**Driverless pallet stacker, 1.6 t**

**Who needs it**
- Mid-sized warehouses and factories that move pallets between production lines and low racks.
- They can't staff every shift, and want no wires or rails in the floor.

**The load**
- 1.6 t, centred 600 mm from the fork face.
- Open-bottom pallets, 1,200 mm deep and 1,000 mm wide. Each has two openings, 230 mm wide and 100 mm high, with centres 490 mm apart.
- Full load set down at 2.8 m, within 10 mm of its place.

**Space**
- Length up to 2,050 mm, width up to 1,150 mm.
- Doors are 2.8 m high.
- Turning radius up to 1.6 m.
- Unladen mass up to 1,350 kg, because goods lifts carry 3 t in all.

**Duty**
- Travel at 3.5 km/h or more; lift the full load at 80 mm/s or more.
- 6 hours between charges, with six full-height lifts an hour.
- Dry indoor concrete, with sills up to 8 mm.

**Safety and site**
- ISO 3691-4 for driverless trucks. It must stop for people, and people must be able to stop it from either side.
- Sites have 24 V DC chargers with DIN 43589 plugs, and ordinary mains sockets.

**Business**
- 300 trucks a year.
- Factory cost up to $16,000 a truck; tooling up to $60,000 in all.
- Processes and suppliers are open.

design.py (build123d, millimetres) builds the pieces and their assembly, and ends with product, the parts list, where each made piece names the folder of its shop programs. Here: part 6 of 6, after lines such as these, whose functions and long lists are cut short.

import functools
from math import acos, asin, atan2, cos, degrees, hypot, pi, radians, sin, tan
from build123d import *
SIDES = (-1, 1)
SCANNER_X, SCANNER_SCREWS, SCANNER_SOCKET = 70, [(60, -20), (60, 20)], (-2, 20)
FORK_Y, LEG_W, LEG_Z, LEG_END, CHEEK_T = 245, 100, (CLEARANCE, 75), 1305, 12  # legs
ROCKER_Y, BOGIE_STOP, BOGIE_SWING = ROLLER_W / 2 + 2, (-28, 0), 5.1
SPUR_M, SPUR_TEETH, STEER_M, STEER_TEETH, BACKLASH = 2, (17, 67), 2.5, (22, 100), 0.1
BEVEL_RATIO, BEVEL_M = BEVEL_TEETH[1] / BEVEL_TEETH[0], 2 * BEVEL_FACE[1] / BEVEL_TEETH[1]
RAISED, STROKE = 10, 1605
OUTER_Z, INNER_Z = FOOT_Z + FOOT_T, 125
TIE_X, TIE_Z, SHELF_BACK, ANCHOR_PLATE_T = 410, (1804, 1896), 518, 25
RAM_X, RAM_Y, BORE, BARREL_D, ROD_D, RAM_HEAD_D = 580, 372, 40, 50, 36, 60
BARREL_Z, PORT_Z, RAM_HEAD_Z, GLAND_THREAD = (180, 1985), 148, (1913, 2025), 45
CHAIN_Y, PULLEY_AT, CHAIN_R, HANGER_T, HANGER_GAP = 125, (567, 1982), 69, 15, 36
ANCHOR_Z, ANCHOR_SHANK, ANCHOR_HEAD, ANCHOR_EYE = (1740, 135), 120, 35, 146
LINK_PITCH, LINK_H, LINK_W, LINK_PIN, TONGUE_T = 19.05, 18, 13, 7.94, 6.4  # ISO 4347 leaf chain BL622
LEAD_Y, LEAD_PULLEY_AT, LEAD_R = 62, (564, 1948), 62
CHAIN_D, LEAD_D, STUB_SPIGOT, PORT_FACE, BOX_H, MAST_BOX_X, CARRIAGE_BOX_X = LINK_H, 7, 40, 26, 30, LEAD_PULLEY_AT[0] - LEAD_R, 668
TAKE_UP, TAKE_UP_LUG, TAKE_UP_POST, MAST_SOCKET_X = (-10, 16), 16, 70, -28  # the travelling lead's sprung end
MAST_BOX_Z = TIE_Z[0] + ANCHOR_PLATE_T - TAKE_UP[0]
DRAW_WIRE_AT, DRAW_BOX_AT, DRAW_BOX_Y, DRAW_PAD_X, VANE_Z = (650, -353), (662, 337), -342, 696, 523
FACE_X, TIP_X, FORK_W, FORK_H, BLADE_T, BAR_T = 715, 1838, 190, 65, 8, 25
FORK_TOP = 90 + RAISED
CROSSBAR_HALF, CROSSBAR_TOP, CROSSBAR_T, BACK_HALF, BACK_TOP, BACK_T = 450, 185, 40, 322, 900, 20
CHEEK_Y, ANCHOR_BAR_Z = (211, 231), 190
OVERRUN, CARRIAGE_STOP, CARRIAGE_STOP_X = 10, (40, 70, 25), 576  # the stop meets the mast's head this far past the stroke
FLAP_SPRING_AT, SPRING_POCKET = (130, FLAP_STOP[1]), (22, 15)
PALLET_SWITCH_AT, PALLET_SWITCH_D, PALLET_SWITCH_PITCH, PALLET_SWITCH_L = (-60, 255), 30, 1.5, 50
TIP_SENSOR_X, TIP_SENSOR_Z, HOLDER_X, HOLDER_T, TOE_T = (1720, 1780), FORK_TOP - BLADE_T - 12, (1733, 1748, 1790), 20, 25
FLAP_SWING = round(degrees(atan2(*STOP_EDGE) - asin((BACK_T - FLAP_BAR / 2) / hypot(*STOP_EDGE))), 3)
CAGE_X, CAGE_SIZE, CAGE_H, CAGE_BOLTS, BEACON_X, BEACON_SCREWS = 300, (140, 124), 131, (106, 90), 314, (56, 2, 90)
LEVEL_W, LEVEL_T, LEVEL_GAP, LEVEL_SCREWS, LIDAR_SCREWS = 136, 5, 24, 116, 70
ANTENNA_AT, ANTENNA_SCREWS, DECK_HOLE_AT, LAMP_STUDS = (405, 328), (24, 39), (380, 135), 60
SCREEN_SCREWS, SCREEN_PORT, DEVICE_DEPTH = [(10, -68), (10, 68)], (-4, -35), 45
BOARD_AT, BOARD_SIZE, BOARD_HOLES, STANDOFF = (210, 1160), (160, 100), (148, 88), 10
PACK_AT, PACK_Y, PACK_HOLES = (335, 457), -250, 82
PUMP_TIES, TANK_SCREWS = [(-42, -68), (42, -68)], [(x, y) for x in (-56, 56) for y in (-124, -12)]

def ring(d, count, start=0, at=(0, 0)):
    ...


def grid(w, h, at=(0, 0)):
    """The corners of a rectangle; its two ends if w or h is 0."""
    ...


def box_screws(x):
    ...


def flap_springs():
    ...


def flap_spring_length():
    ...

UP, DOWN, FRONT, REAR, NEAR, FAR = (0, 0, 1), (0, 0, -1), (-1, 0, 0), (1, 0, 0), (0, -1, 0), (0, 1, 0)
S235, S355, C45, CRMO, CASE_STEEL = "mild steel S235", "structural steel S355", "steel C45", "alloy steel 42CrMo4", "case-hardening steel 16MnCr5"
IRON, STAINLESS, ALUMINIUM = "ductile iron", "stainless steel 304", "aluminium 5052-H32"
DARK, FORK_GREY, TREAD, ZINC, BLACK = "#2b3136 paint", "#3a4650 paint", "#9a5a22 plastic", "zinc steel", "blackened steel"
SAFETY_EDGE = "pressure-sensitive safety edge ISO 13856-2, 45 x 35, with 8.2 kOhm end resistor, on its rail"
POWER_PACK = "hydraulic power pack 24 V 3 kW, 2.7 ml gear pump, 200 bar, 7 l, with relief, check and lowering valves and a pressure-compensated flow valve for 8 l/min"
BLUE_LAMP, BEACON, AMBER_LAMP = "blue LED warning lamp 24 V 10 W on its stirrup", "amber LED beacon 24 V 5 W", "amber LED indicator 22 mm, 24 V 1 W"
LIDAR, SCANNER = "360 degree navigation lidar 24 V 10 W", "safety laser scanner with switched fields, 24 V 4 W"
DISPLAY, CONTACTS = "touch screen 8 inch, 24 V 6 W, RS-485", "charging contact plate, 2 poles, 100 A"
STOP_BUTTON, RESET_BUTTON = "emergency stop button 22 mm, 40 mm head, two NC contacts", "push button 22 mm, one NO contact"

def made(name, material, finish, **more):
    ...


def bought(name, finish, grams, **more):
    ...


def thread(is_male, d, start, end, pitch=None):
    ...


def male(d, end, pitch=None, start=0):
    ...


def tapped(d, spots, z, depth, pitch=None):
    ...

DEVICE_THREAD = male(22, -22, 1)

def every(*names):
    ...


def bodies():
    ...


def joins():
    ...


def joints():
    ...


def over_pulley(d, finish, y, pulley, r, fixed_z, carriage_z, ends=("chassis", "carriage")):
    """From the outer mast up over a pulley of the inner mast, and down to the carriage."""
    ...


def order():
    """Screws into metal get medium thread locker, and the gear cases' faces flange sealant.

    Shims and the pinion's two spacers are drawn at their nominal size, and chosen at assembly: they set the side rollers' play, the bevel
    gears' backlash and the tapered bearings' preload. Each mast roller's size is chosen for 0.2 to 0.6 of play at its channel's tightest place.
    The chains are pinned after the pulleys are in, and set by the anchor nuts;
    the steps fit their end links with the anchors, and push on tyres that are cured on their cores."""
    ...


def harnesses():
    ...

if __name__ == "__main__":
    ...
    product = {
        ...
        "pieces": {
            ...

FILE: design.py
            "Anchor safety pin": bought("slotted spring pin ISO 8752, 4 x 26", BLACK, 1.6),
            "Cylinder base": made("cylinder_base", S355, DARK),
            "Cylinder barrel": made("cylinder_barrel", S355, DARK),  # cold-drawn cylinder tube EN 10305-1 in E355+SR
            "Cylinder head": made("cylinder_head", S355, DARK, threads=tapped(GLAND_THREAD, [(0, 0)], RAM_HEAD_Z[1] - RAM_HEAD_Z[0], -32, 1.5)),
            "Cylinder gland": made("cylinder_gland", "phosphor bronze", "bronze", threads=[male(GLAND_THREAD, -30, 1.5, -4)]),
            "Rod wiper": bought("press-in rod wiper 36 x 44 x 5 NBR", "black rubber", 6, material="rubber NBR"),
            "Piston rod": made("piston_rod", "hardened shaft steel", "chrome"),
            "Piston": made("piston", IRON, "cast iron"),
            "Seal keeper": made("seal_keeper", C45, "steel"),
            "Guide band": bought("piston guide strip 9.5 x 1.5 for a 40 bore, bronze-filled PTFE", "#6b4a2b plastic", 5, material="PTFE", flexible=True),
            "Stop tube": made("stop_tube", S355, BLACK),
            "Bleed screw": bought("cone-seat bleed screw M8", ZINC, 9, threads=[male(8, -8)]),
            "Vent filter": bought("sintered breather filter M5", "brass", 3, threads=[male(5, -5)]),
            "Cylinder cable tie": bought("cable tie 2.5 x 200", "grey plastic", 0.5, material="nylon"),
            "Piston seal": bought("piston U-seal 40 x 30 x 7, 250 bar NBR", "black rubber", 5, material="rubber NBR"),
            "Piston O-ring": bought("O-ring 17 x 2 NBR", "black rubber", 0.3, material="rubber NBR"),
            "Piston screw seal": bought("bonded sealing washer M12, 12.7 x 18 x 1.5", ZINC, 1.3),
            "Piston screw, thread lock": {"bought": "ISO4762 M12x40"},
            "Rod bolt": {"bought": "ISO4762 M12x70"},
            "Cylinder strap": made("cylinder_strap", S235, DARK),
            "Cylinder saddle": made("cylinder_saddle", S235, DARK),
            "Cylinder set screw": {"bought": "ISO4026 M6x16"},
            "Strap washer": {"bought": "ISO7089 M10"},
            "Strap bolt": {"bought": "ISO4017 M10x16", "finish": ZINC},  # class 8.8, 40 N m, with medium thread lock once the strap is set
            "Hose-burst valve": bought("banjo elbow M12 x 1.5 with hose-burst valve and bonded seal, 250 bar", ZINC, 90, threads=[male(12, -12, 1.5)]),
            "Bulkhead tee": bought("hydraulic bulkhead tee M20 x 1.5, 250 bar", ZINC, 190, threads=[male(20, -22, 1.5)]),
            "Tee nut": bought("bulkhead lock nut M20 x 1.5", ZINC, 20, threads=tapped(20, [(0, 0)], 0, 8, 1.5)),
            "Power pack manifold": bought(POWER_PACK, "aluminium", 4500, threads=[thread(False, 10, (x, 0, 0), (x, -18, 0)) for x, _ in grid(PACK_HOLES, 0)] + tapped(6, PUMP_TIES, 19, -15)),
            "Oil tank": bought(POWER_PACK, "white plastic", 7000, threads=tapped(6, TANK_SCREWS, -19, -14)),
            "Pump motor": bought(POWER_PACK, "black paint", 11000),
            "Pump motor tie bolt": bought("tie bolt M6 x 180", ZINC, 42, threads=[male(6, -180)]),
            "Tank screw": {"bought": "ISO4762 M6x50"},
            "Power pack bolt": {"bought": "ISO4762 M10x25"},
            "Crossbar": made("crossbar", S355, DARK),
            "Carriage plate": made("carriage_plate", S355, DARK),
            "Carriage cheek": made("carriage_cheek", S355, DARK),
            "Anchor bar": made("anchor_bar", S355, DARK),
            "Carriage stop": made("carriage_stop", S355, ZINC),
            "Carriage stop bolt": {"bought": "ISO4017 M10x40", "finish": ZINC},
            "Fork bar": made("fork_bar", S355, FORK_GREY),
            "Fork blade": made("fork_blade", S355, FORK_GREY),
            "Fork nose": made("fork_nose", S355, FORK_GREY),
            "Fork toe": made("fork_toe", S355, FORK_GREY),
            "Fork conduit": made("fork_conduit", S235, FORK_GREY),
            "Sensor holder": made("sensor_holder", S235, ZINC),
            "Fork tip sensor": bought("photoelectric sensor M12 x 1, 24 V, two antivalent outputs, with lock nut", "nickel", 30, threads=[male(12, HOLDER_X[0] - TIP_SENSOR_X[1], 1)]),
            "Tip screw": {"bought": "ISO7380 M5x16", "finish": ZINC},
            "Switch vane": made("switch_vane", S235, DARK),
            "Switch cam": made("switch_cam", S235, DARK),
            "Encoder pad": made("encoder_pad", S235, DARK),
            "Arm bracket": made("arm_bracket", S355, DARK),
            "Buffer arm": made("buffer_arm", S235, DARK),
            "Load buffer": bought("round buffer 50 x 20 on a steel core, M8", "black plastic", 90, threads=tapped(8, [(0, 0)], 0, 11)),
            "Buffer bolt": {"bought": "ISO4017 M8x25", "finish": ZINC},
            "Flap lug": made("flap_lug", S235, DARK),
            "Flap shaft": made("flap_shaft", S235, DARK),
            "Pallet flap": made("pallet_flap", S235, DARK),
            "Flap boss": made("flap_boss", S235, DARK),
            "Flap pivot screw": bought("shoulder screw ISO 7379 12 x 20, M10", ZINC, 40, threads=[male(10, -16)]),
            "Flap shim": bought("shim ring DIN 988 12 x 18 x 1.5", "steel", 1.7),
            "Flap stop screw, thread lock": bought("shoulder screw ISO 7379 10 x 25, M8", ZINC, 30, threads=[male(8, -13)]),
            "Flap stop washer": {"bought": "ISO7089 M10"},
            "Flap spring": bought("compression spring, wire 1.4, 18.4 across, free length 48, 1.6 N/mm", ZINC, 4.5),
            "Pallet sensor": bought("flush inductive proximity sensor M30 x 1.5, 15 mm range, 24 V, with lock nut", "nickel", 130, threads=[male(PALLET_SWITCH_D, 1 - BACK_T, PALLET_SWITCH_PITCH)]),
            "Carriage junction box": bought("sensor junction box, 4 x M8, with cable gland", "black plastic", 110),
            "Mast junction box": bought("junction box, M12, with cable gland and bushed lugs", "black plastic", 130),
            "Take-up post": bought("shoulder screw ISO 7379 8 x 70, M6", ZINC, 35, threads=[male(6, -11)]),
            "Take-up spring": bought("compression spring, wire 1, 12.5 across, free length 60, 0.8 N/mm", ZINC, 2.5),
            "Junction box screw": {"bought": "ISO4762 M5x12"},
            "Height encoder": bought("absolute draw-wire encoder, 4 m, 24 V", "black plastic", 600),
            "Height encoder screw": {"bought": "ISO4762 M5x12"},
            "Draw-wire end": bought("draw-wire end stud M5", ZINC, 6, threads=[male(5, -10)]),
            "Mast switch": bought("two-channel inductive safety switch for travel speed, 8 mm range, 24 V", "black plastic", 30),
            "Mast switch screw": {"bought": "ISO4762 M5x12"},
            "Cable clip": bought("rubber-lined P-clip 16 mm", "black plastic", 12),
            "Clip bolt": {"bought": "ISO4017 M6x8", "finish": ZINC},
            "Lamp deck": made("lamp_deck", S235, DARK),
            "Lamp cheek": made("lamp_cheek", S235, DARK),
            "Valance": made("valance", S235, DARK),
            "Bracket back": made("bracket_back", S235, DARK),
            "Bracket bolt": {"bought": "ISO4762 M6x16"},
            "Lamp stirrup": bought(BLUE_LAMP, "stainless steel", 190, threads=[thread(True, 12, (x, 0, 0), (x, 0, -18)) for x, _ in grid(LAMP_STUDS, 0)]),
            "Blue lamp": bought(BLUE_LAMP, "#2a2f34 paint", 650),
            "Blue lamp lens": bought(BLUE_LAMP, "#2450ff plastic", 30),
            "Lamp nut": {"bought": "ISO4035 M12"},
            "Cage floor": made("cage_floor", S235, DARK),
            "Cage side": made("cage_side", S235, DARK),
            "Cage front": made("cage_front", S235, DARK),
            "Cage roof": made("cage_roof", S235, DARK),
            "Cage bolt": {"bought": "ISO4017 M6x12", "finish": ZINC},
            "Beacon": bought(BEACON, "#6b3410 plastic", 180, threads=tapped(5, ring(*BEACON_SCREWS, (20, 0)), 0, 10)),
            "Beacon lens": bought(BEACON, "#f07010 plastic", 120),
            "Beacon screw": {"bought": "ISO4762 M5x12"},
            "Pole flange": made("pole_flange", S235, DARK),
            "Lidar pole": made("lidar_pole", S235, DARK),
            "Pole cap": made("pole_cap", STAINLESS, "stainless steel"),
            "Pole bolt": {"bought": "ISO4017 M6x12", "finish": ZINC},
            "Levelling plate": made("levelling_plate", STAINLESS, "stainless steel"),
            "Levelling screw": {"bought": "ISO4017 M6x45", "finish": ZINC},
            "Levelling nut": {"bought": "ISO4032 M6", "finish": ZINC},
            "Lidar base": bought(LIDAR, "#0f86c8 paint", 350, threads=tapped(5, grid(LIDAR_SCREWS, LIDAR_SCREWS), 0, 10)),
            "Lidar housing": bought(LIDAR, "#48525a plastic", 280),
            "Lidar window": bought(LIDAR, "#c8143c plastic", 130),
            "Lidar cap": bought(LIDAR, "#48525a plastic", 40),
            "Lidar screw": {"bought": "ISO4762 M5x12"},
            "Antenna": bought("Wi-Fi and 5G whip antenna on a foot", "white plastic", 60),
            "Antenna screw": {"bought": "ISO4762 M5x8"},
            "Safety edge rail": bought(SAFETY_EDGE, "aluminium", 220),
            "Safety edge": bought(SAFETY_EDGE, "#3a4249 plastic", 750, material="rubber EPDM"),
            "Bumper screw": {"bought": "ISO7380 M6x10", "finish": ZINC},
            "Obstacle scanner": bought(SCANNER, "#1c9be0 paint", 170, threads=tapped(4, [(x - SCANNER_X, y) for x, y in SCANNER_SCREWS], 0, 8)),
            "Obstacle scanner window": bought(SCANNER, "black plastic", 80),
            "Scanner screw": {"bought": "ISO4762 M4x10"},
            "Scanner guard": made("scanner_guard", S235, DARK),
            "Guard screw": {"bought": "ISO7380 M8x16", "finish": ZINC},
            "Step cover": made("step_cover", S235, DARK),
            "Step screw": {"bought": "ISO7380 M5x12", "finish": ZINC},
            "Battery": bought("LiFePO4 battery 24 V 173 Ah in a steel case, with lifting eyes, main plug, BMS protection, thermistors, switched and fused charge ports and auxiliary outlets fused at 10 A and 5 A", "#3c4650 paint", 85000),
            "Battery screw": {"bought": "ISO4762 M8x16"},
            "Battery washer": {"bought": "ISO7089 M8"},
            "Charger": bought("on-board battery charger, earthed, with isolated output 24 V 30 A and drive-inhibit contact", "aluminium", 4200),
            "Charger screw": {"bought": "ISO4762 M5x12"},
            "Control panel": made("control_panel", ALUMINIUM, "aluminium"),
            "Panel spacer": made("spacer", S235, ZINC),
            "Panel screw": {"bought": "ISO4762 M8x30"},
            "Panel washer": {"bought": "ISO7089 M8"},
            "Traction and pump inverter": bought("combined AC traction and DC pump motor controller 24 V 240 A / 270 A, CAN, STO, brake and valve drivers, fused 30 A outlet", "black plastic", 3200),
            "Steering inverter": bought("AC steering motor controller 24 V 50 A, CAN, STO", "black plastic", 1200),
            "Main contactor": bought("DC contactor 24 V 250 A with coil suppressor and mirror contact", "black plastic", 650),
            "Main fuse": bought("ANL fuse 200 A in its holder", "#8a2a1e plastic", 160),
            "Converter": bought("isolated DC/DC converter 24 V to 24 V 200 W", "aluminium", 600),
            "Navigation controller": bought("navigation computer with inertial unit and two isolated CAN ports, 24 V 20 W", "#2d5f9a paint", 1500),
            "Horn": bought("electronic horn 24 V 5 W", "black plastic", 120),
            "Tilt sensor": bought("two-axis safety tilt sensor, two channels, PL d, 24 V 1 W, with lead", "black plastic", 100),
            "Unit screw": {"bought": "ISO4762 M5x12"},
            "DIN rail": bought("top-hat rail EN 60715 35 x 7.5, 200 long", ZINC, 70),
            "Rail screw": {"bought": "ISO4762 M5x8"},
            "Safety controller": bought("safety PLC with speed monitor, isolated CAN port and two safety relay outputs, PL d, 24 V 7 W, with rail clip", "yellow plastic", 560),
            "Radio router": bought("Wi-Fi and 5G router with Ethernet switch, 24 V 8 W, with rail clip", "grey paint", 420),
            "Distribution board": made("distribution_board", "FR4", "green"),
            "Board standoff": bought("hexagon standoff M3 x 10, male and female", "brass", 2, threads=[male(3, -6), *tapped(3, [(0, 0)], STANDOFF, -7)]),
            "Board screw": {"bought": "ISO4762 M3x6"},
            "Loom bar": made("loom_bar", S235, ZINC),
            "Loom bar screw": {"bought": "ISO4762 M5x12"},
            "Cable post": made("cable_post", S235, ZINC),
            "Cable post screw": {"bought": "ISO4762 M6x16"},
            "Bulkhead grommet": bought("grommet for a 20 mm hole", "black rubber", 3, material="rubber"),
            "Riser grommet": bought("grommet for a 46 mm hole", "black rubber", 6, material="rubber"),
            "Deck grommet": bought("grommet for a 24 mm hole in 6 mm plate", "black rubber", 3, material="rubber"),
            "Pole grommet": bought("grommet for a 24 mm hole in 3 mm plate", "black rubber", 2, material="rubber"),
            "Console": made("console", ALUMINIUM, "#7d868c paint"),
            "Console screw": {"bought": "ISO7380 M5x16", "finish": ZINC},
            "Screen pod": made("screen_pod", "PA12", "black plastic"),
            "Pod screw": {"bought": "TAPPING 4.2x16"},
            "Screen": bought(DISPLAY, "black plastic", 260, threads=tapped(4, SCREEN_SCREWS, 0, 7)),
            "Screen glass": bought(DISPLAY, "#c4cfcc plastic", 80),
            "Screen screw": {"bought": "ISO4762 M4x8"},
            "Emergency stop button": bought(STOP_BUTTON, "black plastic", 45, threads=[DEVICE_THREAD]),
            "Emergency stop mushroom": bought(STOP_BUTTON, "#e0343c plastic", 15),
            "Side lamp": bought(AMBER_LAMP, "chrome", 35, threads=[DEVICE_THREAD]),
            "Side lamp lens": bought(AMBER_LAMP, "#e08a10 plastic", 8),
            "Reset button": bought(RESET_BUTTON, "chrome", 35, threads=[DEVICE_THREAD]),
            "Reset button cap": bought(RESET_BUTTON, "#1668d0 plastic", 4),
            "Key switch": bought("key switch 22 mm, two poles, 24 V 10 A, with two-wire clamps", "black plastic", 60, threads=[DEVICE_THREAD]),

            "Device nut": bought("panel nut M22 x 1", "black plastic", 3, threads=tapped(22, [(0, 0)], 0, 5, 1)),
            "Charging inlet": bought("DC charging socket DIN 43589, 24 V 80 A, with two pilot contacts", "#30363a plastic", 180),
            "Inlet screw": {"bought": "ISO4762 M5x12"},
            "Mains inlet": bought("mains inlet IEC 60320 C14 with 10 A fuse", "black plastic", 25),
            "Mains inlet screw": {"bought": "ISO4762 M3x10"},
            "Earth stud": bought("earthing stud M5 with nut and toothed washers", "brass", 10, threads=[male(5, -8)]),
            "Charging contact block": bought(CONTACTS, "black plastic", 300),
            "Charging contact": bought(CONTACTS, "copper", 170),
            "Contact screw": {"bought": "ISO4762 M6x25"},
            "Hood": made("hood", "ABS", "#e8432a plastic"),
            "Badge": made("badge", "ABS", "#39424a plastic"),
            "Lower trim": made("lower_trim", "ABS", "#2c363d plastic"),
            "Trim strip": made("trim_strip", "ABS", "#d4d8da plastic"),
            "Hood sleeve": bought("flanged steel compression limiter 6.2 x 8 x 4.6, flange 22 x 1, painted", "#e8432a paint", 3.5),
            "Hood screw": {"bought": "ISO7380 M6x12"},
        },
        "bodies": bodies(),
        "joins": joins(),
        "joints": joints(),
        "stops": [{"joint": "lift", "at": -RAISED / 2, "between": ["Seal keeper-1", "Cylinder base-1"]}, {"joint": "lift", "at": STROKE - RAISED / 2, "between": ["Stop tube-1", "Cylinder gland-1"]},
                  {"joint": "carriage", "at": STROKE - RAISED / 2 + OVERRUN, "between": ["Carriage stop-1", "Head plate-1"]},
                  *[{"joint": "lead take-up", "at": at, "between": ["Mast junction box-1", stop]} for at, stop in zip(TAKE_UP, ("Anchor shelf-1", "Take-up post-1"))],
                  *[{"joint": f"bogie {k}", "at": end * BOGIE_SWING, "between": [f"Rocker-{2 * k}", f"Bogie stop pin-{2 * k}"]} for k in (1, 2) for end in SIDES],
                  {"joint": "pallet flap", "at": 0, "between": ["Flap stop washer-1", "Carriage plate-1"]}, {"joint": "pallet flap", "at": FLAP_SWING, "between": ["Pallet flap-1", "Crossbar-1"]}],
        "springs": [*[{"copy": f"Flap spring-{k}", "from": ["carriage", [FACE_X - SPRING_POCKET[1], *spot]], "to": ["pallet flap", [FACE_X - SPRING_POCKET[1] + flap_spring_length(), *spot]]} for k, spot in enumerate(flap_springs(), 1)],
                    *[{"copy": f"Take-up spring-{k}", "from": ["chassis", [*spot, MAST_BOX_Z + TAKE_UP[0] + TAKE_UP_POST]], "to": ["lead take-up", [*spot, MAST_BOX_Z + TAKE_UP_LUG]]} for k, spot in enumerate(box_screws(MAST_BOX_X), 1)]],
        "couples": [{"follows": "pinion shaft", "drive": "traction", "ratio": -BEVEL_RATIO, "between": ["Bevel pinion-1", "Crown wheel-1"]},
                    {"follows": "traction rotor", "drive": "pinion shaft", "ratio": -SPUR_TEETH[1] / SPUR_TEETH[0], "between": ["Motor pinion-1", "Spur gear-1"]},
                    {"follows": "steering pinion", "drive": "steering", "ratio": -STEER_TEETH[1] / STEER_TEETH[0], "between": ["Steering pinion-1", "Ring gear-1"]},
                    {"follows": "carriage", "drive": "lift", "ratio": 1, "cable": True}],
        "drives": [{"joint": "traction", "by": ["Traction motor stator-1", "Traction motor rotor-1"], "rated": 145, "peak": 350, "speed": 554, "brake": True, "with": "steering"},
                   {"joint": "steering", "by": ["Steering gearmotor-1", "Steering output shaft-1"], "rated": 180, "peak": 360, "speed": 60, "brake": False},
                   # both cylinders together, 40 mm bores at 160 bar with relief at 180; the brake is the power pack's closed seat valves
                   {"joint": "lift", "by": ["Cylinder barrel-1", "Piston rod-1"], "rated": 40000, "peak": 45000, "speed": 50, "brake": True}],
        "tools": [{"on": "Fork blade-1", "at": [FACE_X + 600, -FORK_Y, FORK_TOP], "payload_kg": 800}, {"on": "Fork blade-2", "at": [FACE_X + 600, FORK_Y, FORK_TOP], "payload_kg": 800}],  # 1600 kg on the pair
        "carries": [{"on": every("Fork blade"), "newtons": 15700}],
        "rolls": {"along": REAR, "driven_by": "traction",
                  "wheels": [["traction", "Drive tyre-1"], *[[f"caster wheel {k}", f"Caster tyre-{k}"] for k in (1, 2)], *[[f"load roller {k}", f"Roller tyre-{k}"] for k in range(1, 5)]]},
        # two BL622 leaf chains, the 12-core travelling lead between the two junction boxes, and the height encoder's wire: all drawn as plain cords
        "cables": [*[over_pulley(CHAIN_D, BLACK, side * CHAIN_Y, PULLEY_AT, CHAIN_R, *(z + ANCHOR_EYE + LINK_PITCH + LINK_H / 2 for z in ANCHOR_Z), (f"chain end {k}", f"chain end {k + 2}")) for k, side in enumerate(SIDES, 1)],
                   over_pulley(LEAD_D, "grey rubber", LEAD_Y, LEAD_PULLEY_AT, LEAD_R, *(z + ANCHOR_PLATE_T + BOX_H + 16 for z in (TIE_Z[0], ANCHOR_BAR_Z))),
                   {"d": 1, "finish": "stainless steel", "through": [["chassis", [*DRAW_WIRE_AT, OUTER_Z + 14], UP], ["carriage", [*DRAW_WIRE_AT, DRAW_BOX_AT[1] - 40], UP]]}],
        "harnesses": harnesses(),
        "order": order(),
        "show": [{"move": {"steering": 60}, "seconds": 0.7}, {"move": {"steering": -45}, "seconds": 1}, {"move": {"steering": 0}, "seconds": 0.5},
                 {"move": {"traction": 400}, "seconds": 1.3}, {"move": {"pallet flap": FLAP_SWING}, "seconds": 0.2}, {"move": {"lift": 80}, "light": True, "seconds": 0.5},
                 {"move": {"traction": 0}, "seconds": 1.3}, {"move": {"lift": STROKE - RAISED / 2}, "seconds": 2.2}, {"move": {"lift": 0, "pallet flap": 0}, "seconds": 1.8}],
        "spec": {"size": [1832, 1010, None], "grams": 1096000, "volts": 24, "run_hours": 6, "loads": [{"in": "Cylinder barrel-1", "bar": 180}],
                 "flows": [{"of": "oil", "bar": 180, "in": [RAM_X - PORT_FACE - 18, side * RAM_Y, PORT_Z + 27], "out": [RAM_X, side * RAM_Y, BARREL_Z[0] + 7], "bore": 4} for side in SIDES]},
        "tolerances": {"together": [["Bevel case", "Spur case"], ["Spur case", "Gearbox lid"], ["Bulkhead", "Waist tie"]],
                       "Cylinder barrel": {"features": [{"at": [0, 0, (BARREL_Z[1] - BARREL_Z[0]) / 2], "d": BORE, "size": "H8", "ra": 0.3}]}},
    }
